Our research group studies propulsion by a flexible membrane fin, which pumps water astern where a boat would normally have a propeller. We need a small catamaran test boat that carries such a fin, for our own trials on a pond and in the laboratory tank.

1. Five boats a year.
2. The fin's front edge moves up and down by at least 20 mm against 30 N, at up to 5 strokes a second, adjustable down to about half that rate.
3. A camera above the boat must see at least the after half of the fin.
4. We must be able to exchange the fin and change its stretch with hand tools.
5. It runs for one hour on its own 12 V supply at an average of 15 W. It also runs from our bench supply, which takes 4 mm plugs.
6. It fits our transport case: at most 1,100 mm long, 350 mm wide and 320 mm high. It weighs no more than 5.5 kg.
7. It carries 0.4 kg of our instruments and stays afloat with a float holed.
8. It works outdoors on fresh water, in splash and rain.
9. No steering is needed. We run it on a line and fetch it back by that line.
10. It stands on a bench unaided while somebody works its controls with a push of 30 N.
11. Students handle it. Fingers must be kept out of the moving drive, and one push must cut either supply and keep it off.
12. Materials and bought parts should cost no more than about 700 euros a boat.

The maker is a university workshop that machines and glues plastics and light metals. It has no money for moulds, and one technician assembles each boat.

The designer's answer:

**What the fin asks of the drive**

I choose a stroke of 25 mm, which leaves room over the 20 mm asked. At 5 strokes a second the front edge peaks at 2π × 5 × 0.0125 = 0.39 m/s, so 30 N takes 12 W at that moment. The force reverses twice in every stroke, so play and loose screws matter more than strength.

**Where the membrane runs**

A fin hung openly between the floats lets water escape round its edges. I run it in a channel: two walls 88 mm apart inside, with an upper and a lower plate 50 mm apart. The channel hangs below the floats. Walls and plates are clear polycarbonate, milled from sheet and bonded. The plate under the drive ends 86 mm behind the push rod, so a camera sees the after half of the fin through one clear plate.

Tenons through the walls locate all three cross plates. They keep the rod's two bushes in line without a welded or moulded frame.

**From motor speed to five strokes**

A crank of 12.5 mm radius gives the stroke and limits it without end stops. With a 50 mm link, 30 N asks at most 0.39 N m before friction. To stay within 700 euros I take a plain brushed 12 V motor, and not a brushless one with its own driver. It gives 0.032 N m at 6,300 rpm. A ratio of 21 makes that 300 rpm and, at 80 % efficiency, 0.032 × 21 × 0.8 = 0.54 N m.

One gear stage would need a 210-tooth wheel for a ten-tooth pinion. In module 1 its radius is 105 mm, and the crank's axis is only 45 mm above the top plate. In module 0.5 the pinion's root hardly clears the 4 mm motor shaft. Two stages, 3.5 and 6 to 1, need no wheel over 37 mm across.

- First stage: a brass pinion on an acetal wheel. The tooth force is 0.032 / 0.005 = 6.4 N.
- Second stage: 0.5 / 0.018 = 28 N on module 0.5 teeth, so both gears are hardened 420 stainless steel.

On the 5 mm crankshaft the link pulls 23 mm behind the middle of the first ball bearing, and the bearings' middles are 11 mm apart. The link's 31 N therefore loads the first bearing with 31 × 34 / 11 = 96 N and bends the shaft to 31 × 23 / 12.3 = 58 MPa. At the controller's current limit, 1 N m at the crank, these rise to 246 N and 149 MPa where the crank's lever is longest. A sealed 625 bearing is rated for over 300 N at rest, and 303 stainless endures about 240 MPa of alternating bending, so both carry this.

The housing, turned and milled, and the bearing carrier, milled, are of PVC, which needs no coating in water. The motor plate is aluminium, because the motor turns about 12 × 2.3 − 21 = 6.6 W into heat.

**Keeping the rod straight**

A link fixed directly to the fin would swing its edge sideways. It leans up to 14.5 degrees, which makes 30 × tan 14.5° = 7.8 N of side force. A stainless push rod of 8 mm takes this in an acetal bush 20.5 mm long, held in a guide boss under the top plate. A second bush, with a wider bore, sits in the channel's upper plate. At the bottom of the stroke the rod's upper end still stands 1.5 mm above the guide bush.

**A membrane that can be stretched again**

The fin is 1 mm natural rubber. Its side edges pass through slits in the walls and are bonded round two 12 mm aluminium tubes outside. Clamping the edges between fixed bars would be simpler, but would fix the stretch. Each tube sits in a slit clamp instead, where it can be turned and slid. Turning both by 25 degrees takes up 2 × 6.5 × 0.44 = 5.7 mm, or 5 % of the 114 mm between them. Two strips hold the front edge to the rod with one screw, reached through a 10 mm hole in the lower plate.

**Floats for a tail-heavy boat**

Vacuum-formed shells need moulds and fill when holed. Solid closed-cell foam needs neither a mould nor a skin, so the floats are routed from block. Each is 825 × 75 × 70 mm. With a centre block just ahead of the push rod they displace about 2 × 3.6 + 1.5 = 8.7 litres, for about 5.5 kg with instruments. The full 350 mm of width would allow floats 100 mm wide, but that is a third more foam for lift that isn't needed.

The drive is heavy and far aft, so the battery goes to the bow in a printed ASA box.

**One frame, afloat and ashore**

Two sawn aluminium angles, 604 mm long, carry the channel aft and the box forward. A 1.5 mm aluminium deck joins them to the floats, and two bent stays brace the motor plate to the deck's edges. Holes in the angles' forward ends take the line.

Ashore the boat stands on its channel walls. A separate cradle would be one more thing to carry, so I run the walls forward as keels. The main switch is 593 mm ahead of the rod. If the 49 N weight acts no further ahead than 200 mm, a 30 N push needs a foot reaching (30 × 593 + 49 × 200) / 79 = 349 mm. The walls bear to 370 mm. Large windows in them let water in ahead of the fin.

**Supply, rain and fingers**

Ten NiMH cells give 12 V and 2 Ah. The main switch selects battery, neither or bench supply, and a latching stop button in its common lead cuts both. A pulse-width controller sets the stroke rate and limits the current to 4 A. The box has a foam gasket, cable glands and a membrane vent. The motor leads run along the centre line in two clips. The lid's leads are long enough for it to lie beside the box while the battery is changed.

A clear milled guard covers the motor pinion and first mesh and leaves them in view. The greased second stage lies under the carrier's roof.

The crank pin is fitted through a 56 mm mouth astern, which would also let a hand in to the crank. A clear disc 6 mm thick closes it. The mouth's curved rim gives a flat lid no seat, so the disc lies inside it, held by three set screws in the housing. A notch in its lower edge drains the chamber.

From ahead a hand could reach the fin's moving clamp through the channel's inlet, 88 mm wide and 50 mm high. A clear grille 10 mm thick bars the way. Bonded in, it would also bar the spanner that holds the push rod while the fin's screw is turned, so four screws through the walls hold it. Its slots are 8 mm wide and end 24 mm ahead of the clamp, and they leave 7 × 386 / (88 × 50) = 61 % of the inlet open.

**Building and servicing**

1. The gear case is closed and fitted with its guard. Guide and drive are bolted to the top plate, with the rod in place between them. The crank pin joins link and crank, and the disc closes the mouth.
2. The channel is bonded round the rod, which serves as the gauge until the cement sets.
3. The fin slides in from astern. Deck, floats, grille, stays and box follow.

To exchange a fin, switch the boat off, unscrew the grille and draw it out downward. Hold the push rod by its flats with a 7 mm spanner through the inlet, take out the rod screw, open both tube clamps and draw the fin out astern. The grille goes back before the boat runs again.

**Check against the brief**

- Volume: met in method; no piece needs a mould.
- Stroke: met, 25 mm against 20. Force: met by calculation, 0.39 N m before friction against 0.54.
- Rate: 5 a second at rated load by calculation; the lower end is to be tested.
- View: met for the after half, which begins 98 mm behind the rod, where the drive's plate has ended at 86; the housing hides the front of the fin.
- Fin exchange and stretch: met, with a 7 mm spanner, a hexagon key and a screwdriver.
- Running time: met, 24 Wh against 15. At the motor's full rated current it is only 2 / 2.3 = 0.87 hours.
- Bench supply: met on 4 mm plugs, but the boat's own red lead reaches only to the float's edge, so I send two extension leads with each boat, 2 m long, from a 4 mm socket to a 4 mm plug. They aren't in the model yet.
- Size: met, 956 mm of 1,100 with the fin drawn back, 309 mm of 350 over a loose plug, 275 mm of 320 high.
- Mass: estimated at 5.0 kg of the 5.5 allowed, from the pieces' volumes, perhaps 0.1 kg more with leads and glue; to be weighed.
- Instruments and a holed float: the foam's lift is enough by calculation. The trim with instruments aboard is to be tested, and the deck has no mounts for them. It must get studs, placed once the instruments' size is known, and so that they can be shifted to trim the boat.
- Splash and rain: the box is to be tested. Missed at the motor, whose vents are open. It needs a closed hood, on a motor plate without vents; whether hood and plate carry off the 6.6 W, before the PVC carrier grows too warm to grip its bearings, has to be tested.
- Line: met, by a 6 mm hole in each angle.
- Standing ashore: to be tested, as it rests on the assumed centre of gravity.
- Fingers: missed from astern and from below. The gears are covered from above, the crank chamber is closed by its disc and the channel's inlet by its grille, whose 8 mm slots begin 34 mm from the clamp, where ISO 13857 asks 20; what flow the grille costs has to be tested. But at the channel's outlet 24.5 mm stand open above and below the rubber, which gives way, and the fin's moving clamp is 173 mm in. Whether a slim hand gets that far must be checked. A guard there would have to let out the water, the fin's wave and the fin itself, and has still to be worked out. Below, the rod screw comes within 12 mm of the outer end of the 10 mm hole in the lower plate, where the standard asks 20, so the hole must get a plug. Until then the boat must be switched off before handling.
- Stop: met for both supplies.
- Cost: not costed; materials and bought parts must be priced against the 700 euros before release. Foam from block, sheet plastic, sawn angle, one wall shape for both sides and a plain brushed motor serve it.

Thrust is perhaps 0.1 N, an estimate still to be tested, so I promise no speed. The rubber will settle and need stretching again.

**Open points**

The model that follows doesn't yet show these changes:

- Protection of fingers from astern, and the plug in the lower plate: holds up the release of any boat.
- Keeping water out of the motor: holds it up too.
- Fixing the instruments: holds up the deck, which is glued to the floats, and with it the boat.
- The two extension leads for the bench supply: hold up no other part, but must go with each boat.

design.py (build123d, millimetres) builds the pieces and their assembly, and ends with product, the parts list, where each made piece names the folder of its shop programs. Part 1 of 3:

FILE: design.py
"""Foam catamaran with a crank-driven membrane fin.

A motor turns a crank through two spur stages. A link and a guided rod shake the front edge of a
rubber membrane, and the wave that runs aft between two plates pumps water out of the channel.
x is to starboard, y toward the bow, z up; the push rod stands at x = y = 0.
"""
from math import acos, asin, atan2, cos, degrees, hypot, pi, radians, sin, sqrt, tan

from build123d import *


LOW = (Align.CENTER, Align.CENTER, Align.MIN)
HIGH = (Align.CENTER, Align.CENTER, Align.MAX)
SIDES = (1, -1)  # starboard, port

# Metric threads: pitch, tapping drill, clearance hole
PITCH = {3: 0.5, 4: 0.7, 5: 0.8}
CORE = {3: 2.5, 4: 3.3, 5: 4.2}
CLEAR = {3: 3.4, 4: 4.5, 5: 5.5}
NUT = {3: (5.5, 2.4), 4: (7, 3.2), 5: (8, 4.7)}  # ISO 4032: across flats, height
LOCK_COLLAR = {3: 1.6, 4: 1.8, 5: 1.5}  # ISO 10511: above the hexagon
THIN_NUT = {4: (7, 2)}  # ISO 4035
WASHER = {3: (3.2, 7, 0.5), 4: (4.3, 9, 0.8), 5: (5.3, 10, 1)}  # ISO 7089: bore, outside, thickness
SHAFT_CIRCLIP = {12: (11.5, 3.3, 1.8), 14: (13.4, 3.5, 2.1)}  # DIN 471: groove, lug, width of the back
CIRCLIP_SLOT = 1.1
LEAD_IN, PRESS = 0.4, 0.02  # chamfer at a fit, and the interference of a part pressed into metal
LIGHT_PRESS, SLIP = 0.01, 0.03  # holes for a pin ISO 2338 m6: under its size near an edge, and over it

# Hulls and centre block
BEAM = 300
HULL_W, HULL_H, HULL_L = 75, 70, 825
HULL_X = BEAM / 2 - HULL_W
TRANSOM_Y, KEEL_Z = -80, 70
DECK_Z = KEEL_Z + HULL_H
BILGE_R, SHEER_R = 45, 4
BOW_FROM, BOW_R = 700, 150  # the outer side turns in to the stem
RAKE_FROM, RAKE_R = 550, 850  # the keel rises to the stem
BLOCK_W, BLOCK_Y = 80, 35
BLOCK_L, BLOCK_RAKE_FROM, BLOCK_RAKE_R = 295, 175, 180  # raked nose under the deck
BLOCK_REBATE = (3, 22)  # clears the rails' nuts

# Channel
CHANNEL_W, WALL_T, PLATE_T = 100, 6, 5
INSIDE_W = CHANNEL_W - 2 * WALL_T
STERN_Y, INLET_Y, PLATE_SETBACK = -185, 30, 2
PLATE_Y = STERN_Y + PLATE_SETBACK
FIN_Z, PLATE_GAP = 39, 50
LOWER_Z, UPPER_Z = FIN_Z - PLATE_GAP / 2 - PLATE_T, FIN_Z + PLATE_GAP / 2
WALL_STERN_Z, WALL_KNEE_Y = 73, -112
TOP_Z, TOP_T, TOP_AFT_Y, TOP_FORE_Y = 156, 10, -86, 84
SLIT_W, SLIT_LIP_R, SLIT_MOUTH_R = 2.5, 2, 3  # no sharp edge meets the rubber
WALL_FORE_Y, WALL_FOREFOOT_R, WALL_CORNER_R = 380, 10, 4  # keels so long that ashore 30 N on the switch don't tip the boat
WINDOW_L, WINDOW_H, WINDOW_R, WINDOW_AT = 264, 96, 15, (208, 66)  # lets water in ahead of the fin
NOTCH_L, NOTCH_DEPTH = 16, 9  # room for the deck's after nuts
PLATE_TENON_Y, TOP_TENON_Y = (0, -140), (60, -60)  # tenons through the walls keep the rod's two bushes in line
TENON_L, TENON_PLAY, MORTISE_H = 16, (0.1, 0.6), PLATE_T + 0.2  # the first tenon of each pair sets its plate fore and aft
TENON_RELIEF_D, MORTISE_RELIEF_D = 3, SLIT_W  # the cutters run out past the inside corners
DRIVER_HOLE_D = 10  # in the lower plate, under the fin's screw
GRILLE_Y, GRILLE_SLOT, GRILLE_PITCH, GRILLE_SLOTS = INLET_Y + 3, 8, 10.5, 7  # keeps fingers off the fin's clamp, and stands between the tube clamps' nuts
GRILLE_W, GRILLE_T, GRILLE_TAP, GRILLE_SCREW_UP = INSIDE_W - 0.1, TOP_T, 6, (21, -21)  # it comes out for the spanner that holds the rod

# Rails, deck and stays
RAIL_W, RAIL_H, RAIL_T = 15, 20, 2  # aluminium angle
RAIL_X, RAIL_Y, RAIL_L = INSIDE_W / 2 - RAIL_T, 86, 604
RAIL_BOLT_X = INSIDE_W / 2 + (RAIL_W - RAIL_T) / 2
WALL_BOLT_Y, WALL_BOLT_Z = (96, WALL_FORE_Y - 20), 128
LINE_HOLE_D, LINE_HOLE_Y = 6, RAIL_Y + RAIL_L - 20  # for the line on which the boat is run and fetched back
CLINCH_HOLE = 5.4  # for an M4 self-clinching nut
DECK_Y, DECK_L, DECK_T, DECK_R = 200, 215, 1.5, 3
DECK_TOP = DECK_Z + DECK_T
TAPE_W, TAPE_T, TAPE_DOWN = 75, 0.15, 15  # foil tape along the deck's after edge, turned down over both sheers
DECK_BOLT_Y = (DECK_Y + TAPE_W + 10, DECK_Y + DECK_L - 15)
CLIP_Y, CLIP_REACH = (290, 390), 10.5  # cable clips on the centre line
STAY_W, STAY_T, STAY_BEND_R = 11, 3, 3
STAY_FOOT_X, STAY_FOOT_Y, STAY_FOOT_L, STAY_TAB_L = 140, 330, 12, 8

# Crank, link and rod
CRANK_Z, CRANK_R, CRANK_ANGLE = 201, 12.5, 145  # the pin's angle from starboard, seen from astern
LINK_L = 50
PIN_X, PIN_Z = CRANK_R * cos(radians(CRANK_ANGLE)), CRANK_Z + CRANK_R * sin(radians(CRANK_ANGLE))
LINK_LEAN = degrees(asin(-PIN_X / LINK_L))
WRIST_Z = PIN_Z - LINK_L * cos(radians(LINK_LEAN))
LIFT = WRIST_Z - (CRANK_Z - LINK_L)  # the rod stands this far above mid stroke
PIN_D, PIN_SHOULDER, PIN_THREAD_L = 4, 6, 7  # shoulder screw 4 x 6, M3
EYE_D, EYE_T, EYE_SHANK, EYE_L, EYE_NECK = 13, 5, 7, 13, 7.5
LINK_ROD_L = 38
BUSH_D, BUSH_L, BUSH_OVERSIZE = 8, 4, 0.03  # s7 for a seat H7: the layshaft's sintered bushes 4 x 8 x 4, and the link's turned ones
LINK_BUSH_BORE = PIN_D + 0.07  # pressed in, it closes by 0.015 and leaves 0.04 to 0.05 of play on a pin 4 m6
END_PLAY = 0.1
WEB_R, WEB_T, WEB_Y, WEB_NECK_R, WEB_WAIST_R = 26, 6, 5, 7.5, 9
WEB_BOSS_D, WEB_BOSS_H = 11, WEB_Y - EYE_T / 2 - END_PLAY
HUB_D, NOSE_D = 14, 7.5  # the noses of both hubs touch the bearings' inner rings only
WEB_HUB_L = 7
FLAT_TURN = 270  # the crankshaft's flats face the drain, through which a key reaches the output wheel
SET_ANGLE = FLAT_TURN - CRANK_ANGLE  # the web's set screw, from the pin
SHAFT_D, SHAFT_HEAD_D, SHAFT_HEAD_T, HEAD_RECESS_D = 5, 10, 2, 11
FLAT_DEPTH, FLAT_L = 0.5, 5
CLEVIS_D, CLEVIS_TOP, CLEVIS_DROP, CLEVIS_SLOT, CLEVIS_THROAT = 14, 4.5, 10, 5.6, 7.5
CLEVIS_STUD, WRIST_PIN_L = 8, 14
RELIEF_W = 2
ROD_D, ROD_PLAY = 8, 0.07
ROD_TAP, ROD_FOOT_TAP = 10, 8  # tapped at both ends
ROD_FLATS, ROD_FLATS_L = 7, 5  # a spanner holds the rod while clevis and fin are screwed on
ROD_BUSH_D, ROD_BUSH_FLANGE_D, ROD_BUSH_BORE = 12, 15, 8.3  # its wide bore takes up the play of the plates' tenons

# Housing and guide
BARREL_R, NECK_R, FOOT_BLEND_R, FLUTE_R, MOUTH_D = 39, 32, 15, 28.5, 56
BEVEL_Y, BEVEL_ANGLE = -20, 10  # the mouth flares to its rim
FOOT_Z = TOP_Z + WASHER[5][2] + NUT[5][1]
HOUSING_UP, HOUSING_DOWN = 37, CRANK_Z - FOOT_Z
TAPER = degrees(atan2(HOUSING_UP, NECK_R) - acos(BARREL_R / hypot(HOUSING_UP, NECK_R)))  # the upper neck runs into the barrel as a tangent
FLUTE_W, FLUTE_ABOVE, FLUTE_BELOW, FLUTE_FILLET, FLUTE_ARC = 10.4, 24, 21, 4, 56  # four milled flutes leave four ribs
CHAMBER_Y, BACK_Y = 19, 31
THROAT_D = 36  # the link's way down
STUD_R, STUD_L, STUD_IN, STUD_TAP = 26.5, 55, 13, 14
BACK_SCREW_R, BACK_SCREW_ANGLES = 20, (30, 150, 210, 330)
COVER_Y, COVER_T, COVER_PLAY = -17.5, 6, 0.2  # a clear disc in the mouth
COVER_GRIP_R, COVER_SCREW_L, COVER_SCREW_ANGLES = 25.5, 6, (0, 90, 180)  # set screws in the housing reach into its edge
COVER_NOTCH = (8, 3)  # passes the after stud's end, and drains the chamber
SPIGOT_D, SPIGOT_PLAY = 24, 0.1
GUIDE_D, GUIDE_Z, GUIDE_FLANGE_D, GUIDE_FLANGE_T = 40, 109, 66, 8
GUIDE_BORE, GUIDE_SPIGOT_H, DRAIN_D = 22, 19, 3
LINER_D, LINER_SEAT_L, LINER_FLANGE_D, LINER_BORE = 14, 17, 18, 8.1  # the bore closes by 0.05 when it is pressed in
LINER_FLANGE_T, LINER_END, LINER_PRESS = 1, 2.5, 0.1  # both of the rod's bushes; the end takes a circlip

# Gears: module, teeth, profile shift
PINION = (1, 10, 0.4)
LAY_WHEEL, LAY_PINION, OUT_WHEEL = (1, 35, -0.4), (0.5, 12, 0.3), (0.5, 72, -0.3)
BACKLASH = 0.05
LAY_UP = OUT_WHEEL[0] * (OUT_WHEEL[1] + LAY_PINION[1]) / 2
MOTOR_UP = LAY_UP + PINION[0] * (PINION[1] + LAY_WHEEL[1]) / 2
LAY_Z, MOTOR_Z = CRANK_Z + LAY_UP, CRANK_Z + MOTOR_UP
FIRST_RATIO, SECOND_RATIO = LAY_WHEEL[1] / PINION[1], OUT_WHEEL[1] / LAY_PINION[1]
LAY_TURN = 105  # a gap of the layshaft's pinion faces the output wheel
MOTOR_TURN = 270 + ((90 - LAY_TURN) * LAY_WHEEL[1] / 360 % 1 + 0.5) * 360 / PINION[1]
PINION_W = 8
# The second stage is of hardened stainless steel. Its flanks see 490 MPa at the rated torque, where they bear 630 or more for good, and 690 at the peak.
OUT_W, OUT_HUB_L, LAY_PINION_W = 6, 6, 7.5
OUT_HRC, LAY_HRC = 34, 50
LAY_D, LAY_PLAY, LAY_W, LAY_BOSS_H = 4, 0.04, 6, 0.8
LAY_SEAT_D, LAY_SEAT_L = 5, 12  # under the first wheel
CROSS_PIN_D, CROSS_PIN_L, CROSS_PIN_WALL = 1.5, 12, 0.3  # ISO 8752; at the peak torque it presses the acetal with 6 MPa

# Gear case and motor
CASE_R, CASE_TOP_R, CASE_UP, CASE_FLOOR, POCKET_DEPTH = 37, 30, 34, 8, 21
POCKET_R, VAULT_R = 25, 9  # the greased second stage lies under a roof, which is vaulted over the layshaft
POCKET_MOUTH, MOUTH_DEPTH, POCKET_DRAIN_W = 43, 8, 12  # the first wheel's slot lies under the guard, and drains at the bottom
FLOOR_Y = BACK_Y + CASE_FLOOR
PLATE_FACE_Y, MOTOR_PLATE_T = FLOOR_Y + POCKET_DEPTH, 5
MOTOR_Y = PLATE_FACE_Y + MOTOR_PLATE_T
CASE_SCREWS, CASE_TAP = ((28, 26), (22, -22)), 12  # to each side
DOWEL_X, DOWEL_D, DOWEL_L, DOWEL_IN, DOWEL_BLIND = 31, 3, 8, 5.5, 3.5  # shut in between two blind holes
BEARING_D, BEARING_W, INNER_RING_D = 16, 5, 8.5  # 625-2RS
BEARING_SEAT, SLEEVE_D = BEARING_D - 0.04, BEARING_D - 0.1  # the PVC seat still grips at 50 degrees C
LIP_D, LIP_T, SLEEVE_L, CIRCLIP_GROOVE = 13, 1.5, 6, 16.8  # DIN 472 16 x 1
SPACER_D, SPACER_BORE, SPACER_NOSE_L = LIP_D - 0.5, SHAFT_D + 0.1, 1  # its collar keeps it near the axis until the shaft is in
BEARING_Y = (CHAMBER_Y + LIP_T, CHAMBER_Y + LIP_T + BEARING_W + SLEEVE_L)
CIRCLIP_Y = BEARING_Y[1] + BEARING_W
OIL_WAY_D = 5
OUT_Y = FLOOR_Y + 1
SHAFT_END_Y = OUT_Y + OUT_W + OUT_HUB_L
WEB_SET_Y, OUT_SET_Y = WEB_Y + WEB_T + WEB_HUB_L / 2, SHAFT_END_Y - OUT_HUB_L / 2
LAY_PINION_Y = FLOOR_Y + 2 * END_PLAY
LAY_HUB_Y, LAY_END_Y = LAY_PINION_Y + LAY_PINION_W, PLATE_FACE_Y - 2 * END_PLAY
LAY_HUB_L = LAY_END_Y - LAY_HUB_Y - LAY_W - LAY_BOSS_H
MOTOR_D, MOTOR_L, MOTOR_CAP, MOTOR_TAG_L, MOTOR_TAG_X = 45, 62, 7, 6, 15
MOTOR_BOSS_D, MOTOR_BOSS_H, MOTOR_SCREW_X, MOTOR_SHAFT_D, MOTOR_SHAFT_L = 20, 4.5, 18, 4, 13
VENT_R, VENT_W, VENT_FROM, VENT_ARC = 16, 5, 28, 43

# Gear guard: a clear hood that shuts fingers out of the first stage and leaves the pinion in view
GUARD_W, GUARD_L, GUARD_WALL, GUARD_FOOT_T, GUARD_BLEND_R = 56, 19, 2, 2.5, 3.5
GUARD_ROOM, GUARD_GAP = 1.5, 1  # off the gears, and off the motor plate, whose lower vents breathe through the gap
GUARD_SINK, GUARD_PLAY, GUARD_RUN_OUT = 2, 0.2, 7  # its seat in the carrier, whose after corners run out to the sides and drain
GUARD_SCREW_INSET, GUARD_TAP = 6, 8
GUARD_Y, GUARD_UP = PLATE_FACE_Y - GUARD_GAP - GUARD_L, CASE_UP - GUARD_SINK
GUARD_END_T = MOTOR_Y - MOTOR_SHAFT_L - GUARD_ROOM - GUARD_Y

STAY_HEAD_X, STAY_HEAD_Z = CASE_SCREWS[0][0], CRANK_Z + CASE_SCREWS[0][1]
STAY_RUN = STAY_FOOT_Y - MOTOR_Y - STAY_FOOT_L - STAY_BEND_R - STAY_T
STAY_RISE = STAY_HEAD_Z - DECK_TOP - STAY_TAB_L - STAY_BEND_R - STAY_T
STAY_SLOPE, STAY_L = degrees(atan2(STAY_RISE, STAY_RUN)), hypot(STAY_RUN, STAY_RISE)

# Fin
FIN_T, FIN_AFT_Y, HEM_FORE_Y = 1, -205, -70
TUBE_D, TUBE_WALL, TUBE_L = 12, 2, 275
TUBE_OFF = TUBE_D / 2 + FIN_T
TUBE_X = CHANNEL_W / 2 + TUBE_OFF
# The fin is drawn as it is laid in. It is then stretched, and stretched again as the rubber settles: each tube is wound up by 25 degrees
# (5 % across, 10 N along each hem) and drawn 6 astern (7 N along the tongue, for a wave of 1 m/s), and its clamp is shut
TUBE_CLAMP_Y, TUBE_CLAMP_L, TUBE_CLAMP_W, TUBE_CLAMP_H, TUBE_CLAMP_UP = 39, 50, 15, 30, 14  # from flat bar 30 x 15
TUBE_CLAMP_BORE, TUBE_CLAMP_PITCH, TUBE_CLAMP_DROP = TUBE_D + 0.2, 24, 11.5  # two M4 screws, driven from outside, hold it to the wall
# Two dowels take the tube's moment: the hem presses the wall with 2 MPa there, and 50 N on the tube's end with 15. The forward one lies in a slot
CLAMP_DOWEL_D, CLAMP_DOWEL_L, CLAMP_DOWEL_PITCH, CLAMP_DOWEL_SLOT = 4, 14, 42, 5
CLAMP_DOWEL_IN = CLAMP_DOWEL_L - WALL_T
PINCH_SLIT, PINCH_SLIT_AT, PINCH_UP = 1.5, 1.5, 10
HEM_R, HEM_KINK_R, HEM_FLAT, HEM_WRAP = TUBE_D / 2 + FIN_T / 2 + 0.03, 3, 1.2, 295  # to the middle of the rubber
HEM_RISE = degrees(acos(HEM_KINK_R / hypot(HEM_R + HEM_KINK_R, HEM_FLAT)) - atan2(HEM_FLAT, HEM_R + HEM_KINK_R))
HEM_X = TUBE_X - (HEM_R + HEM_KINK_R) * sin(radians(HEM_RISE)) - HEM_FLAT * cos(radians(HEM_RISE))
TONGUE_W, TONGUE_R, TONGUE_ROOT_R = 82, 6, 3  # the driven end is free of the walls
WAVE_R, WAVE_SLOPE, WAVE_END_Y = 80, 13, -12
WAVE_FLAT = (LIFT - 2 * WAVE_R * (1 - cos(radians(WAVE_SLOPE)))) / sin(radians(WAVE_SLOPE))
WAVE_Y = WAVE_END_Y - 2 * WAVE_R * sin(radians(WAVE_SLOPE)) - WAVE_FLAT * cos(radians(WAVE_SLOPE))
STRIP_L, STRIP_AFT, STRIP_FORE, STRIP_T, STRIP_R = 66, 10, 9, 2, 3
STRIP_SCREW_X = (-24, 24)
STRIP_GAP, SPACER_HOLE_D = WASHER[4][2], WASHER[4][1] + 0.2  # washers in the rubber take the screws' force and leave it squeezed by a fifth
CLAMP_Z, STRIP_FACE = FIN_Z + LIFT, STRIP_GAP / 2 + STRIP_T
ROD_L = CRANK_Z - LINK_L - CLEVIS_DROP - FIN_Z - STRIP_FACE
SLIT_END_Y = HEM_FORE_Y + 2

# Splash box at the bow, where the battery trims the boat
BOX_W, BOX_L, LID_UP, BOX_WALL, BOX_R, BOX_Y = 108, 148, 46, 2, 6, 602  # a finger goes down on each side of the battery
GASKET_T, GASKET_W, GASKET_GAP, STOP_D = 3, 4, 2, 6  # bosses on the lid squeeze the foam by a third
BOX_H = LID_UP - GASKET_GAP
EAR_L, EAR_T = 12, 3
BOX_BOLT_Y = (BOX_Y - (BOX_L + EAR_L) / 2, BOX_Y + (BOX_L + EAR_L) / 2)
POST_D, POST_INSET, INSERT_D, INSERT_L = 9, 5.5, 4, 6
LID_T, LID_SKIRT, LID_SKIRT_T, LID_PLAY = 2.5, 8, 1.6, 0.5
LID_Z = DECK_Z + LID_UP
GLAND_X, GLAND_UP, GLAND_D, GLAND_L, GLAND_THREAD_L = (16, -16), 17, 16, 23, 7  # M16 x 1.5 glands for the motor leads and the bench leads
PACK_W, PACK_L, PACK_H, PACK_AT = 73, 51, 30.5, 44  # ten AA cells in two rows
PACK_UP, RIB_PITCH, FENCE_H, FENCE_PLAY = 11, 40, 21, 0.5
PAD_W, PAD_L, PAD_T = 50, 28, 6
BREATHER_AT, BREATHER_D, BREATHER_THREAD_L = (0, -54), 12, 10  # an M12 x 1.5 vent lets out damp, and the gas of a failing cell
BOARD_W, BOARD_L, BOARD_T, BOARD_R, BOARD_AT, BOARD_UP = 80, 56, 1.6, 2, -20, 9
BOARD_HOLES, BOARD_HOLE_D = (71, 47), 3.2
TERMINAL_PITCH = 5.08
TERMINALS = {"motor": ((6, -22.5), 2, 270), "bench": ((-20, -22.5), 3, 270)}  # middle, poles, the way the mouths face
VH_PITCH, XH_PITCH = 3.96, 2.5
SOCKETS = {  # keyed JST headers: first pin, and the step along y to the next
    "battery": ((34, 10.2), VH_PITCH), "switch": ((34, -10), VH_PITCH), "knob": ((-34.5, 0), -XH_PITCH)}
# Their plugs: pitch, width, height over the board, wall beyond the end poles, and how far the poles lie off the middle, which keys it
VH_PLUG, XH_PLUG = (VH_PITCH, 5.2, 14, 1.15, 1.4), (XH_PITCH, 4.1, 9, 1.6, 0.5)
SWITCH_AT, SWITCH_CUT, KNOB_AT, KNOB_HOLE, KNOB_TAB = (10, -9), (19.4, 13), (-20, -9), 7.3, 7.8
KNOB_LIFT = 7.5
BUTTON_AT, BUTTON_D, BUTTON_TRAVEL = (-37.5, -53), 16, 4  # the stop button, at the after end, where a push does not tip the boat ashore
SADDLE_AT, SADDLE_L, SADDLE_H, SADDLE_BRIDGE = (-38, -20), 9, 4, 2  # the lid's five leads are tied to it
BUNDLE_D, STRAP_W, STRAP_T = 5.6, 2.5, 1

# Loose leads: where each plug begins, and the way it points
PLUG_D, PLUG_L, PLUG_PIN = 9, 20, 9
RED_PLUG, WHITE_PLUG, GREEN_PLUG = ((127, 450, 153), (1, 0, 1.8)), ((-132, 450, 171), (-1, 0, -0.4)), ((-130, 440, 147), (-1, 1, 0.15))
LEAD_D, TIE_D, TIE_AT, TIE_END = 3.2, 0.7, (-100, 436, 175), (-92, 436, 146)  # the string that ties up the coiled black lead hangs from it


def mirrored(points):
    return [(side * x, y) for x, y in points for side in SIDES]


def polar(r, angle):
    return r * cos(radians(angle)), r * sin(radians(angle))


def band(start, heading, steps, thickness):
    """The section of a bent sheet. Each step along its middle is a length, or (radius, angle) for a bend."""
    with BuildSketch() as section:
        with BuildLine():
            at, way = Vector(start), Vector(polar(1, heading))
            for step in steps:
                edge = JernArc(at, way, *step) if isinstance(step, tuple) else Line(at, at + way * step)
                at, way = edge @ 1, edge % 1
        trace(line_width=thickness)
    return section.sketch


def gear_outline(module, teeth, shift):
    """Involute teeth of 20 degrees, the first on +x."""
    pressure, pitch = radians(20), module * teeth / 2
    base, tip, root = pitch * cos(pressure), pitch + module * (1 + shift), pitch - module * (1.25 - shift)

    def half_tooth(r):
        roll = acos(min(base / r, 1))
        return degrees((module * (pi / 2 + 2 * shift * tan(pressure)) - BACKLASH) / (2 * pitch) + tan(pressure) - pressure - tan(roll) + roll)

    foot = max(base, root)
    flank = (foot, (2 * foot + tip) / 3, tip)
    with BuildSketch() as outline:
        with BuildLine():
            for k in range(teeth):
                middle, following = 360 * k / teeth, 360 * (k + 1) / teeth
                for side in SIDES:
                    ThreePointArc(*[polar(r, middle + side * half_tooth(r)) for r in flank])
                    if root < foot:
                        Line(*[polar(r, middle + side * half_tooth(foot)) for r in (root, foot)])
                Line(*[polar(tip, middle + side * half_tooth(tip)) for side in SIDES])
                Line(polar(root, middle + half_tooth(foot)), polar(root, following - half_tooth(foot)))
        make_face()
    return outline.sketch


def tip_diameter(module, teeth, shift):
    return module * (teeth + 2 + 2 * shift)


def tapped(d, depth):
    """The room of a blind tapped hole from z = 0 down, with the drill's run-out."""
    with BuildPart() as room:
        Cylinder(d / 2, depth, align=HIGH)
        Cylinder(CORE[d] / 2, depth + 2 * PITCH[d], align=HIGH)
    return room.part


def rims(part, z, radius):
    """The circular edges of that radius at height z."""
    return part.edges().filter_by(GeomType.CIRCLE).filter_by(lambda e: abs(e.radius - radius) < 0.001 and abs(e.arc_center.Z - z) < 0.001)


# ---------------------------------------------------------------- floats and deck

def hull(side):
    """Rigid foam. The origin is the inner bottom corner of the transom."""
    axis_x = HULL_W - BOW_R
    with BuildPart() as float_:
        with BuildSketch(Plane.XZ.offset(-BOW_FROM)) as section:
            with Locations((axis_x, 0)):
                Rectangle(BOW_R, HULL_H, align=Align.MIN)
            fillet(section.vertices().group_by(Axis.X)[-1].sort_by(Axis.Y)[0], BILGE_R)
            fillet(section.vertices().group_by(Axis.X)[-1].sort_by(Axis.Y)[-1], SHEER_R)
        extrude(amount=BOW_FROM)
        revolve(section.sketch, Axis((axis_x, BOW_FROM, 0), (0, 0, 1)), 90)
        with BuildSketch(Plane.XZ) as inner_face:
            Rectangle(2 * HULL_W, HULL_H, align=Align.MIN)
            fillet(inner_face.vertices().group_by(Axis.X)[0].sort_by(Axis.Y)[-1], SHEER_R)
        extrude(amount=-HULL_L, mode=Mode.INTERSECT)
        extrude(rake(RAKE_FROM, RAKE_R), HULL_W, both=True, mode=Mode.SUBTRACT)
        if side < 0:
            mirror(about=Plane.YZ, mode=Mode.REPLACE)
    return float_.part


def rake(start, radius):
    """What is cut from under a keel that rises in an arc."""
    with BuildSketch(Plane.YZ) as waste:
        with Locations((start, 0)):
            Rectangle(radius, radius / 2, align=Align.MIN)
        with Locations((start, radius)):
            Circle(radius, mode=Mode.SUBTRACT)
    return waste.sketch


def make_starboard_hull():
    return hull(1)


def make_port_hull():
    return hull(-1)


def make_centre_block():
    with BuildPart() as block:
        Box(BLOCK_W, BLOCK_L, HULL_H, align=(Align.CENTER, Align.MIN, Align.MIN))
        with Locations(*[(side * BLOCK_W / 2, BLOCK_L / 2, HULL_H) for side in SIDES]):
            Box(2 * BLOCK_REBATE[0], BLOCK_L, 2 * BLOCK_REBATE[1], mode=Mode.SUBTRACT)
        extrude(rake(BLOCK_RAKE_FROM, BLOCK_RAKE_R), BLOCK_W, both=True, mode=Mode.SUBTRACT)
    return block.part


DECK_BOLTS = mirrored([(RAIL_BOLT_X, y) for y in DECK_BOLT_Y])
STAY_STUDS = mirrored([(STAY_FOOT_X, STAY_FOOT_Y)])
CLIP_STUDS = [(CLIP_REACH, y) for y in CLIP_Y]
BOX_BOLTS = mirrored([(RAIL_BOLT_X, y) for y in BOX_BOLT_Y])
DECK_STUDS = {3: STAY_STUDS, 4: CLIP_STUDS}  # self-clinching, by their thread


def deck_blank():
    with BuildSketch() as blank:
        RectangleRounded(BEAM - 2 * SHEER_R, DECK_L, DECK_R, align=(Align.CENTER, Align.MIN))
        with Locations(*[(x, y - DECK_Y) for x, y in DECK_BOLTS]):
            Circle(CLEAR[3] / 2, mode=Mode.SUBTRACT)
    return blank.sketch


def make_deck():
    with BuildPart() as deck:
        extrude(deck_blank(), DECK_T)
        for d, places in DECK_STUDS.items():
            with Locations(*[(x, y - DECK_Y) for x, y in places]):
                Hole(d / 2)
    return deck.part


def rail(side):
    """Carries the channel aft of the deck and the splash box ahead of it. The origin is the angle's heel."""
    with BuildPart() as angle:
        with BuildSketch(Plane.XZ):
            Rectangle(RAIL_W, RAIL_T, align=(Align.MIN, Align.MAX))
            Rectangle(RAIL_T, RAIL_H, align=(Align.MIN, Align.MAX))
        extrude(amount=-RAIL_L)
        with Locations(*[(RAIL_BOLT_X - RAIL_X, y - RAIL_Y) for y in DECK_BOLT_Y + BOX_BOLT_Y]):
            Hole(CLEAR[3] / 2, RAIL_T)
        with BuildSketch(Plane.YZ):
            with Locations(*[(y - RAIL_Y, WALL_BOLT_Z - DECK_Z) for y in WALL_BOLT_Y]):
                Circle(CLINCH_HOLE / 2)
            with Locations((LINE_HOLE_Y - RAIL_Y, WALL_BOLT_Z - DECK_Z)):
                Circle(LINE_HOLE_D / 2)
        extrude(amount=RAIL_T, mode=Mode.SUBTRACT)
        if side < 0:
            mirror(about=Plane.YZ, mode=Mode.REPLACE)
    return angle.part


def make_starboard_rail():
    return rail(1)


def make_port_rail():
    return rail(-1)


def stay_end(length):
    """A foot or tab: round about its hole at the origin, and reaching to -y."""
    with BuildSketch() as end:
        Rectangle(STAY_W, length, align=(Align.CENTER, Align.MAX))
        Circle(STAY_W / 2)
        Circle(CLEAR[3] / 2, mode=Mode.SUBTRACT)
    return end.sketch


def stay(side):
    """Braces the motor plate to the deck's edge. The origin is the foot's hole."""
    inward, heel, middle = side * (STAY_HEAD_X - STAY_FOOT_X), STAY_BEND_R + STAY_T, STAY_BEND_R + STAY_T / 2
    slope = Plane(Pos(0, -STAY_FOOT_L, heel) * Rot(-STAY_SLOPE, 0, 0) * Pos(0, 0, -heel))
    knee = slope.from_local_coords((inward, -STAY_L, STAY_T / 2))
    tab = Plane((inward, MOTOR_Y - STAY_FOOT_Y, STAY_HEAD_Z - DECK_TOP), x_dir=(-1, 0, 0), z_dir=(0, 1, 0))
    with BuildPart() as strip:
        extrude(stay_end(STAY_FOOT_L), STAY_T)
        extrude(Plane.YZ * band((-STAY_FOOT_L, STAY_T / 2), 180, [(middle, -STAY_SLOPE)], STAY_T), STAY_W / 2, both=True)
        with BuildSketch(slope):
            Polygon((STAY_W / 2, 0), (-STAY_W / 2, 0), (inward - STAY_W / 2, -STAY_L), (inward + STAY_W / 2, -STAY_L), align=None)
        extrude(amount=STAY_T)
        extrude(Plane.YZ.offset(inward) * band((knee.Y, knee.Z), 180 - STAY_SLOPE, [(middle, STAY_SLOPE - 90)], STAY_T), STAY_W / 2, both=True)
        extrude(tab * stay_end(STAY_TAB_L), STAY_T)
    return strip.part


def make_starboard_stay():
    return stay(1)


def make_port_stay():
    return stay(-1)


# ---------------------------------------------------------------- channel and fin

def wall_outline():
    """Drawn flat: its x is the boat's y, its y the boat's z."""
    ledge = DECK_Z - RAIL_T - 0.5
    with BuildSketch() as outline:
        Polygon((STERN_Y, 0), (WALL_FORE_Y, 0), (WALL_FORE_Y, ledge), (TOP_FORE_Y, ledge),
                (TOP_FORE_Y, TOP_Z), (WALL_KNEE_Y, TOP_Z), (STERN_Y, WALL_STERN_Z), align=None)
        fillet(outline.vertices().group_by(Axis.X)[-1].sort_by(Axis.Y)[0], WALL_FOREFOOT_R)
        fillet(outline.vertices().filter_by(lambda v: abs(v.Y - ledge) < 0.01), WALL_CORNER_R)
        with Locations((DECK_BOLT_Y[0], ledge)):
            RectangleRounded(NOTCH_L, 2 * NOTCH_DEPTH, WALL_CORNER_R, mode=Mode.SUBTRACT)
        with Locations(WINDOW_AT):
            RectangleRounded(WINDOW_L, WINDOW_H, WINDOW_R, mode=Mode.SUBTRACT)
    return outline.sketch


MORTISES = [((y, z + PLATE_T / 2), TENON_L + play)
            for z, tenons in ((LOWER_Z, PLATE_TENON_Y), (UPPER_Z, PLATE_TENON_Y), (TOP_Z - TOP_T, TOP_TENON_Y)) for y, play in zip(tenons, TENON_PLAY)]
TUBE_CLAMP_BOLTS = [(TUBE_CLAMP_Y + end * TUBE_CLAMP_PITCH / 2, FIN_Z - TUBE_CLAMP_DROP) for end in SIDES]
TUBE_CLAMP_DOWELS = [(TUBE_CLAMP_Y + end * CLAMP_DOWEL_PITCH / 2, FIN_Z - TUBE_CLAMP_DROP) for end in SIDES]  # in the slot, in the hole
WALL_HOLES = [(y, WALL_BOLT_Z) for y in WALL_BOLT_Y] + TUBE_CLAMP_BOLTS
GRILLE_BOLTS = [(GRILLE_Y + GRILLE_T / 2, FIN_Z + up) for up in GRILLE_SCREW_UP]  # above and below the tube clamps


def dowel_slot():
    with BuildSketch() as slot, Locations(TUBE_CLAMP_DOWELS[0]):
        SlotOverall(CLAMP_DOWEL_SLOT, CLAMP_DOWEL_D + SLIP)
    return slot.sketch


def make_side_wall():
    with BuildPart() as wall:
        extrude(wall_outline(), WALL_T)
        with BuildSketch(), Locations((STERN_Y, FIN_Z)):
            SlotOverall(2 * (SLIT_END_Y - STERN_Y), SLIT_W)  # the membrane passes through this slit
        extrude(amount=WALL_T, mode=Mode.SUBTRACT)
        lips = wall.edges().filter_by(Plane.XY).filter_by(lambda e: abs(e.center().Y - FIN_Z) < SLIT_W)
        fillet(lips, SLIT_LIP_R)
        with BuildSketch():
            with Locations((STERN_Y, FIN_Z)):
                Rectangle(2 * SLIT_MOUTH_R, SLIT_W + 2 * SLIT_MOUTH_R)
                with Locations((SLIT_MOUTH_R, 0)), GridLocations(0, SLIT_W + 2 * SLIT_MOUTH_R, 1, 2):
                    Circle(SLIT_MOUTH_R, mode=Mode.SUBTRACT)
            with Locations(*GRILLE_BOLTS):
                Circle(CLEAR[3] / 2)
            with Locations(*WALL_HOLES):
                Circle(CLEAR[4] / 2)
            add(dowel_slot())
            with Locations(TUBE_CLAMP_DOWELS[1]):
                Circle((CLAMP_DOWEL_D + SLIP) / 2)
            for middle, length in MORTISES:
                with Locations(middle):
                    Rectangle(length, MORTISE_H)
                    with GridLocations(length - MORTISE_RELIEF_D, MORTISE_H, 2, 2):
                        Circle(MORTISE_RELIEF_D / 2)
        extrude(amount=WALL_T, mode=Mode.SUBTRACT)
    return wall.part


def plate_outline(aft, fore, tenons=()):
    with BuildSketch() as outline:
        with Locations((0, (aft + fore) / 2)):
            Rectangle(INSIDE_W, fore - aft)
        for y in tenons:
            with Locations((0, y)):
                Rectangle(CHANNEL_W, TENON_L)
            chamfer(outline.vertices().filter_by(lambda v: abs(v.X) > CHANNEL_W / 2 - 0.01 and abs(v.Y - y) < TENON_L), LEAD_IN)
    return outline.sketch


def tenoned_plate(aft, fore, tenons):
    with BuildPart() as plate:
        with BuildSketch():
            add(plate_outline(aft, fore, tenons))
            with Locations(*[(0, y) for y in tenons]), GridLocations(INSIDE_W + TENON_RELIEF_D, TENON_L, 2, 2):
                Circle(TENON_RELIEF_D / 2, mode=Mode.SUBTRACT)
        extrude(amount=PLATE_T)
    return plate.part


def make_lower_plate():
    with BuildPart() as plate:
        add(tenoned_plate(PLATE_Y, INLET_Y, PLATE_TENON_Y))
        Hole(DRIVER_HOLE_D / 2)
    return plate.part


def make_upper_plate():
    with BuildPart() as plate:
        add(tenoned_plate(PLATE_Y, INLET_Y, PLATE_TENON_Y))
        Hole(ROD_BUSH_D / 2)
        chamfer(rims(plate, PLATE_T, ROD_BUSH_D / 2), LEAD_IN)
    return plate.part


def make_inlet_grille():
    """Stands across the channel's inlet, screwed between the walls. z points ahead, and the origin is level with the fin."""
    with BuildPart() as grille:
        with BuildSketch():
            Rectangle(GRILLE_W, PLATE_GAP + 2 * PLATE_T)
            with GridLocations(GRILLE_PITCH, 0, GRILLE_SLOTS, 1):
                SlotOverall(PLATE_GAP, GRILLE_SLOT, rotation=90, mode=Mode.SUBTRACT)
        extrude(amount=GRILLE_T)
        with Locations(*[Pos(side * GRILLE_W / 2, up, GRILLE_T / 2) * Rot(0, 90 * side, 0) for side in SIDES for up in GRILLE_SCREW_UP]):
            add(tapped(3, GRILLE_TAP), mode=Mode.SUBTRACT)
    return grille.part


STUDS = [polar(STUD_R, angle) for angle in range(0, 360, 90)]


def make_top_plate():
    with BuildPart() as plate:
        add(tenoned_plate(TOP_AFT_Y, TOP_FORE_Y, TOP_TENON_Y))
        extrude(plate_outline(TOP_AFT_Y, TOP_FORE_Y), TOP_T)
        Hole(THROAT_D / 2)
        with Locations(*STUDS):
            Hole(CLEAR[5] / 2)
        chamfer(rims(plate, TOP_T, THROAT_D / 2), LEAD_IN)
    return plate.part


def spacer_holes():
    with BuildSketch() as holes:
        with Locations(*[(x, 0) for x in (0, *STRIP_SCREW_X)]):
            Circle(SPACER_HOLE_D / 2)
    return holes.sketch


HEM = [HEM_X, (HEM_KINK_R, HEM_RISE), HEM_FLAT, (HEM_R, -HEM_WRAP)]
WAVE = [WAVE_Y - HEM_FORE_Y, (WAVE_R, WAVE_SLOPE), WAVE_FLAT, (WAVE_R, -WAVE_SLOPE), STRIP_FORE - WAVE_END_Y]


def make_fin_membrane():
    """One sheet of rubber: two hems wrap the edge tubes, and the tongue follows the rod."""
    with BuildPart() as fin:
        extrude(Plane.XZ.offset(-HEM_FORE_Y) * band((0, 0), 0, HEM, FIN_T), HEM_FORE_Y - FIN_AFT_Y, dir=(0, -1, 0))
        mirror(about=Plane.YZ)
        extrude(Plane.YZ * band((HEM_FORE_Y, 0), 0, WAVE, FIN_T), TONGUE_W / 2, both=True)
        uprights = fin.edges().filter_by(Axis.Z).filter_by(lambda e: abs(abs(e.center().X) - TONGUE_W / 2) < 0.01).group_by(Axis.Y)
        fillet(uprights[0], TONGUE_ROOT_R)
        fillet(fin.edges().filter_by(Axis.Z).group_by(Axis.Y)[-1], TONGUE_R)
        extrude(Pos(0, 0, LIFT) * spacer_holes(), FIN_T, both=True, mode=Mode.SUBTRACT)
    return fin.part


def make_edge_tube():
    with BuildPart() as tube:
        Cylinder(TUBE_D / 2, TUBE_L, align=LOW)
        Hole(TUBE_D / 2 - TUBE_WALL)
    return tube.part


def make_tube_clamp():
    """A slit clamp in which an edge tube is turned and slid. The origin is the middle of the bore, and -x lies on the wall."""
    outside = TUBE_CLAMP_W - TUBE_OFF
    with BuildPart() as clamp:
        with Locations((-TUBE_OFF, TUBE_CLAMP_UP)):
            Box(TUBE_CLAMP_W, TUBE_CLAMP_H, TUBE_CLAMP_L, align=(Align.MIN, Align.MAX, Align.CENTER))
        Hole(TUBE_CLAMP_BORE / 2)
        chamfer(clamp.edges().filter_by(GeomType.CIRCLE), LEAD_IN)
        with BuildSketch(Plane.YZ.offset(outside)):
            with Locations((-TUBE_CLAMP_DROP, 0)), GridLocations(0, TUBE_CLAMP_PITCH, 1, 2):
                Circle(CLEAR[4] / 2)
            with Locations((PINCH_UP, 0)):
                Circle(3 / 2)  # M3 for the screw that shuts it
        extrude(amount=-TUBE_CLAMP_W, mode=Mode.SUBTRACT)
        with Locations(Plane.YZ.offset(outside)), Locations((PINCH_UP, 0)):
            Hole(CLEAR[3] / 2, outside - PINCH_SLIT_AT)
        with Locations(*[Pos(-TUBE_OFF, -TUBE_CLAMP_DROP, end * CLAMP_DOWEL_PITCH / 2) * Rot(0, -90, 0) for end in SIDES]):
            CounterSinkHole((CLAMP_DOWEL_D - LIGHT_PRESS) / 2, CLAMP_DOWEL_D / 2 + LEAD_IN, CLAMP_DOWEL_IN + 1, 90)
        with Locations((PINCH_SLIT_AT, 0)):
            Box(PINCH_SLIT, TUBE_CLAMP_UP, TUBE_CLAMP_L, align=(Align.CENTER, Align.MIN, Align.CENTER), mode=Mode.SUBTRACT)
    return clamp.part


def make_clamp_strip():
    with BuildPart() as strip:
        with BuildSketch():
            with Locations((0, (STRIP_FORE - STRIP_AFT) / 2)):
                RectangleRounded(STRIP_L, STRIP_AFT + STRIP_FORE, STRIP_R)
            Circle(CLEAR[4] / 2, mode=Mode.SUBTRACT)
            with Locations(*[(x, 0) for x in STRIP_SCREW_X]):
                Circle(CLEAR[3] / 2, mode=Mode.SUBTRACT)
        extrude(amount=STRIP_T)
    return strip.part


# ---------------------------------------------------------------- housing, guide and gear case

BACK_SCREWS = [polar(BACK_SCREW_R, angle) for angle in BACK_SCREW_ANGLES]


def flute(start):
    """One of the hollows between the ribs of a neck."""
    with BuildPart() as hollow:
        with BuildSketch(Plane.XY.offset(start)):
            SlotArc(CenterArc((0, 0), FLUTE_R + FLUTE_W / 2, 45 - FLUTE_ARC / 2, FLUTE_ARC, mode=Mode.PRIVATE), FLUTE_W)
        extrude(amount=BARREL_R)
        fillet(hollow.edges().group_by(Axis.Z)[0], FLUTE_FILLET)
    return hollow.part


def make_crank_housing():
    """A barrel on a ribbed neck, open astern. The origin is where the crank's axis meets the rod's."""
    shoulder = sqrt(BARREL_R ** 2 - NECK_R ** 2)
    with BuildPart() as housing:
        with BuildSketch(Plane.XZ) as profile:
            with BuildLine():
                Polyline(polar(BARREL_R, TAPER), (NECK_R, HOUSING_UP), (0, HOUSING_UP), (0, -HOUSING_DOWN), (NECK_R, -HOUSING_DOWN), (NECK_R, -shoulder))
                ThreePointArc((NECK_R, -shoulder), (BARREL_R, 0), polar(BARREL_R, TAPER))
            make_face()
            fillet(profile.vertices().sort_by_distance((NECK_R, -shoulder))[0], FOOT_BLEND_R)
        revolve(axis=Axis.Z)
        chamfer(rims(housing, HOUSING_UP, NECK_R) + rims(housing, -HOUSING_DOWN, NECK_R), LEAD_IN)
        for turn, start in ((0, FLUTE_ABOVE), (180, FLUTE_BELOW)):
            with Locations(Rot(turn, 0, 0)), PolarLocations(0, 4):
                add(flute(start), mode=Mode.SUBTRACT)
        Cylinder(THROAT_D / 2, 2 * HOUSING_DOWN, align=HIGH, mode=Mode.SUBTRACT)
        chamfer(rims(housing, -HOUSING_DOWN, THROAT_D / 2), LEAD_IN)
        with Locations(*[Pos(x, y, -HOUSING_DOWN) * Rot(180, 0, 0) for x, y in STUDS]):
            add(tapped(5, STUD_TAP), mode=Mode.SUBTRACT)
        with BuildSketch(Plane.XZ.offset(-CHAMBER_Y)):
            Circle(MOUTH_D / 2)
        extrude(amount=2 * BARREL_R, mode=Mode.SUBTRACT)
        with Locations(Plane.XZ.offset(-BEVEL_Y)):
            Cone(MOUTH_D / 2, MOUTH_D / 2 + BARREL_R * tan(radians(BEVEL_ANGLE)), BARREL_R, align=LOW, mode=Mode.SUBTRACT)
        with Locations(*[Pos(0, COVER_Y - COVER_T / 2, 0) * Rot(0, -angle, 0) for angle in COVER_SCREW_ANGLES]):
            Cylinder(3 / 2, BARREL_R, rotation=(0, 90, 0), align=LOW, mode=Mode.SUBTRACT)  # M3 set screws for the mouth's cover
        split(bisect_by=Plane.XZ.offset(-BACK_Y))  # the seat of the gear case
        with BuildSketch(Plane.XZ.offset(-BACK_Y)):
            Circle(SPIGOT_D / 2)
            with Locations(*BACK_SCREWS):
                Circle(CLEAR[4] / 2)
            with Locations((0, LAY_UP)):
                Circle(4 / 2)  # M4 plug, for oiling the layshaft
        extrude(amount=BACK_Y - CHAMBER_Y, mode=Mode.SUBTRACT)
        with Locations(Pos(0, BACK_Y, 0) * Rot(-90, 0, 0)):
            Cone(SPIGOT_D / 2 - LEAD_IN, SPIGOT_D / 2 + LEAD_IN, 2 * LEAD_IN, align=HIGH, mode=Mode.SUBTRACT)
    return housing.part


def make_mouth_cover():
    """Shuts fingers out of the crank chamber. z points astern from its inner face."""
    with BuildPart() as cover:
        Cylinder((MOUTH_D - COVER_PLAY) / 2, COVER_T, align=LOW)
        with Locations((0, -MOUTH_D / 2, 0)):
            Box(COVER_NOTCH[0], 2 * COVER_NOTCH[1], 3 * COVER_T, mode=Mode.SUBTRACT)
        with Locations(*[Pos(0, 0, COVER_T / 2) * Rot(0, 0, angle) * Pos(COVER_GRIP_R, 0, 0) for angle in COVER_SCREW_ANGLES]):
            Cylinder(CLEAR[3] / 2, MOUTH_D / 2, rotation=(0, 90, 0), align=LOW, mode=Mode.SUBTRACT)
    return cover.part


GUIDE_DROP = TOP_Z - TOP_T - GUIDE_Z
GUIDE_FLOOR = LINER_SEAT_L - GUIDE_DROP


def make_guide_boss():
    """Hangs under the top plate; its spigot centres the housing. The origin is on the flange's upper face."""
    with BuildPart() as boss:
        Cylinder(GUIDE_D / 2, GUIDE_DROP, align=HIGH)
        Cylinder(GUIDE_FLANGE_D / 2, GUIDE_FLANGE_T, align=HIGH)
        Cylinder((THROAT_D - SPIGOT_PLAY) / 2, GUIDE_SPIGOT_H, align=LOW)
        chamfer(boss.edges().filter_by(GeomType.CIRCLE).group_by(Axis.Z)[0] + boss.edges().filter_by(GeomType.CIRCLE).group_by(Axis.Z)[-1], 1)
        with Locations((0, 0, GUIDE_FLOOR)):
            Cylinder(GUIDE_BORE / 2, 2 * GUIDE_DROP, align=LOW, mode=Mode.SUBTRACT)
        Hole(LINER_D / 2)
        chamfer(rims(boss, GUIDE_SPIGOT_H, GUIDE_BORE / 2), LEAD_IN)
        with Locations(*STUDS):
            Hole(CLEAR[5] / 2)
        with Locations((0, 0, GUIDE_FLOOR + DRAIN_D)):
            Cylinder(DRAIN_D / 2, GUIDE_D, rotation=(-90, 0, 0), align=LOW, mode=Mode.SUBTRACT)  # drain
    return boss.part


def liner(seat_d, seat_l, flange_d, bore):
    """A pressed bush for the rod. Its flange lies on z = 0, and a circlip under the seat keeps it from working out."""
    with BuildPart() as bush:
        Cylinder((seat_d + LINER_PRESS) / 2, seat_l + LINER_END, align=HIGH)
        chamfer(bush.edges().group_by(Axis.Z)[0], LEAD_IN)
        Cylinder(flange_d / 2, LINER_FLANGE_T, align=LOW)
        with BuildSketch(Plane.XY.offset(-seat_l)):
            Circle(seat_d)
            Circle(SHAFT_CIRCLIP[seat_d][0] / 2, mode=Mode.SUBTRACT)
        extrude(amount=-CIRCLIP_SLOT, mode=Mode.SUBTRACT)
        Hole(bore / 2)
        chamfer(rims(bush, LINER_FLANGE_T, bore / 2), LEAD_IN)
    return bush.part


GUIDE_BUSH = (LINER_D, LINER_SEAT_L, LINER_FLANGE_D, LINER_BORE)
ROD_BUSH = (ROD_BUSH_D, PLATE_T, ROD_BUSH_FLANGE_D, ROD_BUSH_BORE)


def make_guide_bush():
    return liner(*GUIDE_BUSH)


def make_rod_bush():
    return liner(*ROD_BUSH)


def case_outline():
    """Seen from astern, about the crank's axis: two arcs and their tangents."""
    lean = degrees(asin((CASE_R - CASE_TOP_R) / MOTOR_UP))
    (x0, y0), (x1, y1) = polar(CASE_R, lean), polar(CASE_TOP_R, lean)
    with BuildSketch() as outline:
        with BuildLine():
            ThreePointArc((-x0, y0), (0, -CASE_R), (x0, y0))
            ThreePointArc((x1, MOTOR_UP + y1), (0, MOTOR_UP + CASE_TOP_R), (-x1, MOTOR_UP + y1))
            for side in SIDES:
                Line((side * x0, y0), (side * x1, MOTOR_UP + y1))
        make_face()
    return outline.sketch


def carrier_outline():
    with BuildSketch() as outline:
        add(case_outline())
        split(bisect_by=Plane.XZ.offset(-CASE_UP))
    return outline.sketch


def pocket_mouth(top=CASE_UP):
    with BuildSketch() as mouth:
        Circle(POCKET_R)
        Rectangle(POCKET_MOUTH, top, align=(Align.CENTER, Align.MIN))
    return mouth.sketch


CASE_BOLTS, DOWELS = mirrored(CASE_SCREWS), mirrored([(DOWEL_X, 0)])
GUARD_BOLTS = mirrored([(GUARD_W / 2 - GUARD_SCREW_INSET, GUARD_Y + GUARD_SCREW_INSET)])

def make_bearing_carrier():
    """Holds both crank bearings and one layshaft bush. z runs ahead from the face that seats on the housing."""
    rim = CASE_FLOOR + POCKET_DEPTH
    with BuildPart() as carrier:
        extrude(carrier_outline(), rim)
        Cylinder((SPIGOT_D - SPIGOT_PLAY) / 2, BACK_Y - CHAMBER_Y, align=HIGH)
        chamfer(carrier.edges().group_by(Axis.Z)[0], LEAD_IN)
        with BuildSketch(Plane.XY.offset(CASE_FLOOR)):
            Circle(POCKET_R)
            with Locations((0, LAY_UP)):
                Circle(VAULT_R)
        extrude(amount=POCKET_DEPTH, mode=Mode.SUBTRACT)
        extrude(Pos(0, 0, rim) * pocket_mouth(), -MOUTH_DEPTH, mode=Mode.SUBTRACT)
        with Locations((0, 0, CASE_FLOOR)):
            Box(POCKET_DRAIN_W, 2 * CASE_R, POCKET_DEPTH, align=(Align.CENTER, Align.MAX, Align.MIN), mode=Mode.SUBTRACT)  # drain
        Hole(LIP_D / 2)
        with Locations((0, 0, BEARING_Y[0] - BACK_Y)):
            Cylinder(BEARING_SEAT / 2, rim, align=LOW, mode=Mode.SUBTRACT)
        with Locations((0, 0, CIRCLIP_Y - BACK_Y)):
            Cylinder(CIRCLIP_GROOVE / 2, CIRCLIP_SLOT, align=LOW, mode=Mode.SUBTRACT)
        with Locations((0, LAY_UP, CASE_FLOOR)):
            CounterBoreHole(OIL_WAY_D / 2, BUSH_D / 2, BUSH_L, CASE_FLOOR)
        with Locations(*BACK_SCREWS):
            Hole(4 / 2, CASE_FLOOR)
        with Locations(*[(x, y, rim) for x, y in CASE_BOLTS]):
            add(tapped(3, CASE_TAP), mode=Mode.SUBTRACT)
        with Locations(*[(x, y, rim) for x, y in DOWELS]):
            Hole((DOWEL_D - PRESS) / 2, DOWEL_IN + 1)
        chamfer(rims(carrier, CASE_FLOOR, BEARING_SEAT / 2) + rims(carrier, CASE_FLOOR, BUSH_D / 2) + rims(carrier, rim, (DOWEL_D - PRESS) / 2), LEAD_IN)
        seat_x, seat_z = GUARD_W / 2 + GUARD_PLAY, GUARD_Y - GUARD_PLAY - BACK_Y
        with BuildSketch(Plane.XZ.offset(-CASE_UP)), Locations((0, seat_z)):
            Rectangle(2 * seat_x, rim, align=(Align.CENTER, Align.MIN))
            Rectangle(2 * CASE_R, GUARD_RUN_OUT, align=(Align.CENTER, Align.MIN))
        extrude(amount=GUARD_SINK, mode=Mode.SUBTRACT)
        top_edges = carrier.edges().group_by(Axis.Y)[-1]
        chamfer(top_edges.filter_by(lambda e: abs(abs(e.center().X) - seat_x) < 0.01 or abs(e.center().Z - seat_z) < 0.01), LEAD_IN)
        with Locations(*[Pos(x, GUARD_UP, y - BACK_Y) * Rot(-90, 0, 0) for x, y in GUARD_BOLTS]):
            add(tapped(3, GUARD_TAP), mode=Mode.SUBTRACT)
    return carrier.part


def gear_room(grow=0):
    """Round the first wheel and the pinion, about the crank's axis."""
    with BuildSketch() as room:
        with Locations((0, LAY_UP)):
            Circle(tip_diameter(*LAY_WHEEL) / 2 + GUARD_ROOM + grow)
        with Locations((0, MOTOR_UP)):
            Circle(MOTOR_BOSS_D / 2 + grow)
    return room.sketch


def guard_outline():
    with BuildSketch() as outline:
        add(gear_room(GUARD_WALL))
        with Locations((0, GUARD_UP)):
            Rectangle(GUARD_W, 2 * CASE_R, align=(Align.CENTER, Align.MAX), mode=Mode.SUBTRACT)
            Rectangle(GUARD_W, GUARD_FOOT_T, align=(Align.CENTER, Align.MIN))
        fillet(outline.vertices().filter_by(lambda v: abs(v.X) < GUARD_W / 2 - 0.01 and GUARD_UP + 0.01 < v.Y < MOTOR_UP - 0.01), GUARD_BLEND_R)
    return outline.sketch


def make_gear_guard():
    """Its hood covers the pinion and the mesh, and its foot the first wheel's slot. z runs ahead from its closed end."""
    with BuildPart() as guard:
        extrude(guard_outline(), GUARD_L)
        extrude(Pos(0, 0, GUARD_END_T) * gear_room(), GUARD_L, mode=Mode.SUBTRACT)
        with Locations(*[Pos(x, GUARD_UP + GUARD_FOOT_T, y - GUARD_Y) * Rot(-90, 0, 0) for x, y in GUARD_BOLTS]):
            Hole(CLEAR[3] / 2, GUARD_FOOT_T)
    return guard.part


def vents(centre_y=0):
    with BuildSketch() as slots:
        for start in (VENT_FROM, 180 - VENT_FROM - VENT_ARC, 180 + VENT_FROM, -VENT_FROM - VENT_ARC):
            SlotArc(CenterArc((0, centre_y), VENT_R, start, VENT_ARC, mode=Mode.PRIVATE), VENT_W)
    return slots.sketch


MOTOR_SCREWS = mirrored([(MOTOR_SCREW_X, MOTOR_UP)])
MOTOR_PILOT_D, DOWEL_SLIP_D = MOTOR_BOSS_D + 0.1, DOWEL_D + SLIP


def make_motor_plate():
    """Closes the gear case, and carries off the motor's heat."""
    with BuildPart() as plate:
        with BuildSketch():
            add(case_outline())
            add(vents(MOTOR_UP), mode=Mode.SUBTRACT)
            for places, d in (([(0, MOTOR_UP)], MOTOR_PILOT_D), ([(0, LAY_UP)], OIL_WAY_D), (MOTOR_SCREWS, CLEAR[4]), (CASE_BOLTS, CLEAR[3])):
                with Locations(*places):
                    Circle(d / 2, mode=Mode.SUBTRACT)
        extrude(amount=MOTOR_PLATE_T)
        with Locations((0, LAY_UP)):
            Cylinder(BUSH_D / 2, BUSH_L, align=LOW, mode=Mode.SUBTRACT)  # the layshaft's bush stops on a shoulder
        with Locations(*DOWELS):
            Cylinder(DOWEL_SLIP_D / 2, DOWEL_BLIND, align=LOW, mode=Mode.SUBTRACT)
        chamfer(rims(plate, MOTOR_PLATE_T, MOTOR_PILOT_D / 2) + rims(plate, 0, BUSH_D / 2) + rims(plate, 0, DOWEL_SLIP_D / 2), LEAD_IN)
    return plate.part


def make_bearing_sleeve():
    with BuildPart() as sleeve:  # parts the outer rings
        Cylinder(SLEEVE_D / 2, SLEEVE_L, align=LOW)
        Hole(LIP_D / 2)
    return sleeve.part


def make_bearing_spacer():
    """Parts the inner rings, so that the shaft is pushed in against the forward ring and not through the balls."""
    with BuildPart() as spacer:
        Cylinder(NOSE_D / 2, SLEEVE_L, align=LOW)
        with Locations((0, 0, SLEEVE_L / 2)):
            Cylinder(SPACER_D / 2, SLEEVE_L - 2 * SPACER_NOSE_L)
        Hole(SPACER_BORE / 2)
        chamfer(rims(spacer, 0, SPACER_BORE / 2) + rims(spacer, SLEEVE_L, SPACER_BORE / 2), LEAD_IN)
    return spacer.part


# ---------------------------------------------------------------- drive train; z of shafts and gears points astern

HUB_BORE = SHAFT_D + 0.02


def web_outline():
    """The pin lies on +x and the counterweight opposite."""
    with BuildSketch() as outline:
        Circle(WEB_R)
        split(bisect_by=Plane.YZ, keep=Keep.BOTTOM)
        Rectangle(CRANK_R, 2 * WEB_NECK_R, align=(Align.MIN, Align.CENTER))
        with Locations((CRANK_R, 0)):
            Circle(WEB_NECK_R)
        fillet(outline.vertices().filter_by(lambda v: abs(v.X) < 0.01 and abs(v.Y) < WEB_R / 2), WEB_WAIST_R)
        fillet(outline.vertices().filter_by(lambda v: abs(v.X) < 0.01 and abs(v.Y) > WEB_R - 1), 1)
    return outline.sketch


def make_crank_web():
    with BuildPart() as web:
        extrude(web_outline(), -WEB_T)
        Cylinder(HUB_D / 2, WEB_T + WEB_HUB_L, align=HIGH)
        Cylinder(NOSE_D / 2, BEARING_Y[0] - WEB_Y, align=HIGH)
        with Locations((CRANK_R, 0)):
            Cylinder(WEB_BOSS_D / 2, WEB_BOSS_H, align=LOW)
            Hole(3 / 2)  # M3 for the crank pin
        CounterBoreHole(HUB_BORE / 2, HEAD_RECESS_D / 2, SHAFT_HEAD_T)
        chamfer(rims(web, -SHAFT_HEAD_T, HUB_BORE / 2), LEAD_IN)
        with Locations(Pos(0, 0, WEB_Y - WEB_SET_Y) * Rot(0, 0, SET_ANGLE)):
            Cylinder(3 / 2, HUB_D / 2, rotation=(0, 90, 0), align=LOW, mode=Mode.SUBTRACT)  # M3 set screw
    return web.part


def make_crankshaft():
    with BuildPart() as shaft:
        Cylinder(SHAFT_HEAD_D / 2, SHAFT_HEAD_T, align=HIGH)
        Cylinder(SHAFT_D / 2, SHAFT_END_Y - WEB_Y, align=HIGH)  # ground to js5, a light push in the bearings
        chamfer(rims(shaft, 0, SHAFT_HEAD_D / 2) + rims(shaft, WEB_Y - SHAFT_END_Y, SHAFT_D / 2), LEAD_IN)
        with Locations(*[(SHAFT_D / 2, 0, WEB_Y - y) for y in (WEB_SET_Y, OUT_SET_Y)]):
            Box(2 * FLAT_DEPTH, SHAFT_D, FLAT_L, mode=Mode.SUBTRACT)  # flats for both set screws
    return shaft.part


def make_output_wheel():
    with BuildPart() as wheel:
        extrude(gear_outline(*OUT_WHEEL), -OUT_W)
        Cylinder(HUB_D / 2, OUT_W + OUT_HUB_L, align=HIGH)
        Cylinder(NOSE_D / 2, OUT_Y - CIRCLIP_Y, align=LOW)
        Hole(HUB_BORE / 2)
        chamfer(rims(wheel, OUT_Y - CIRCLIP_Y, HUB_BORE / 2), LEAD_IN)
        with Locations((0, 0, OUT_Y - OUT_SET_Y)):
            Cylinder(3 / 2, HUB_D / 2, rotation=(0, 90, 0), align=LOW, mode=Mode.SUBTRACT)  # M3 set screw
    return wheel.part


LAYSHAFT_FORE = PLATE_FACE_Y + BUSH_L - LAY_PINION_Y
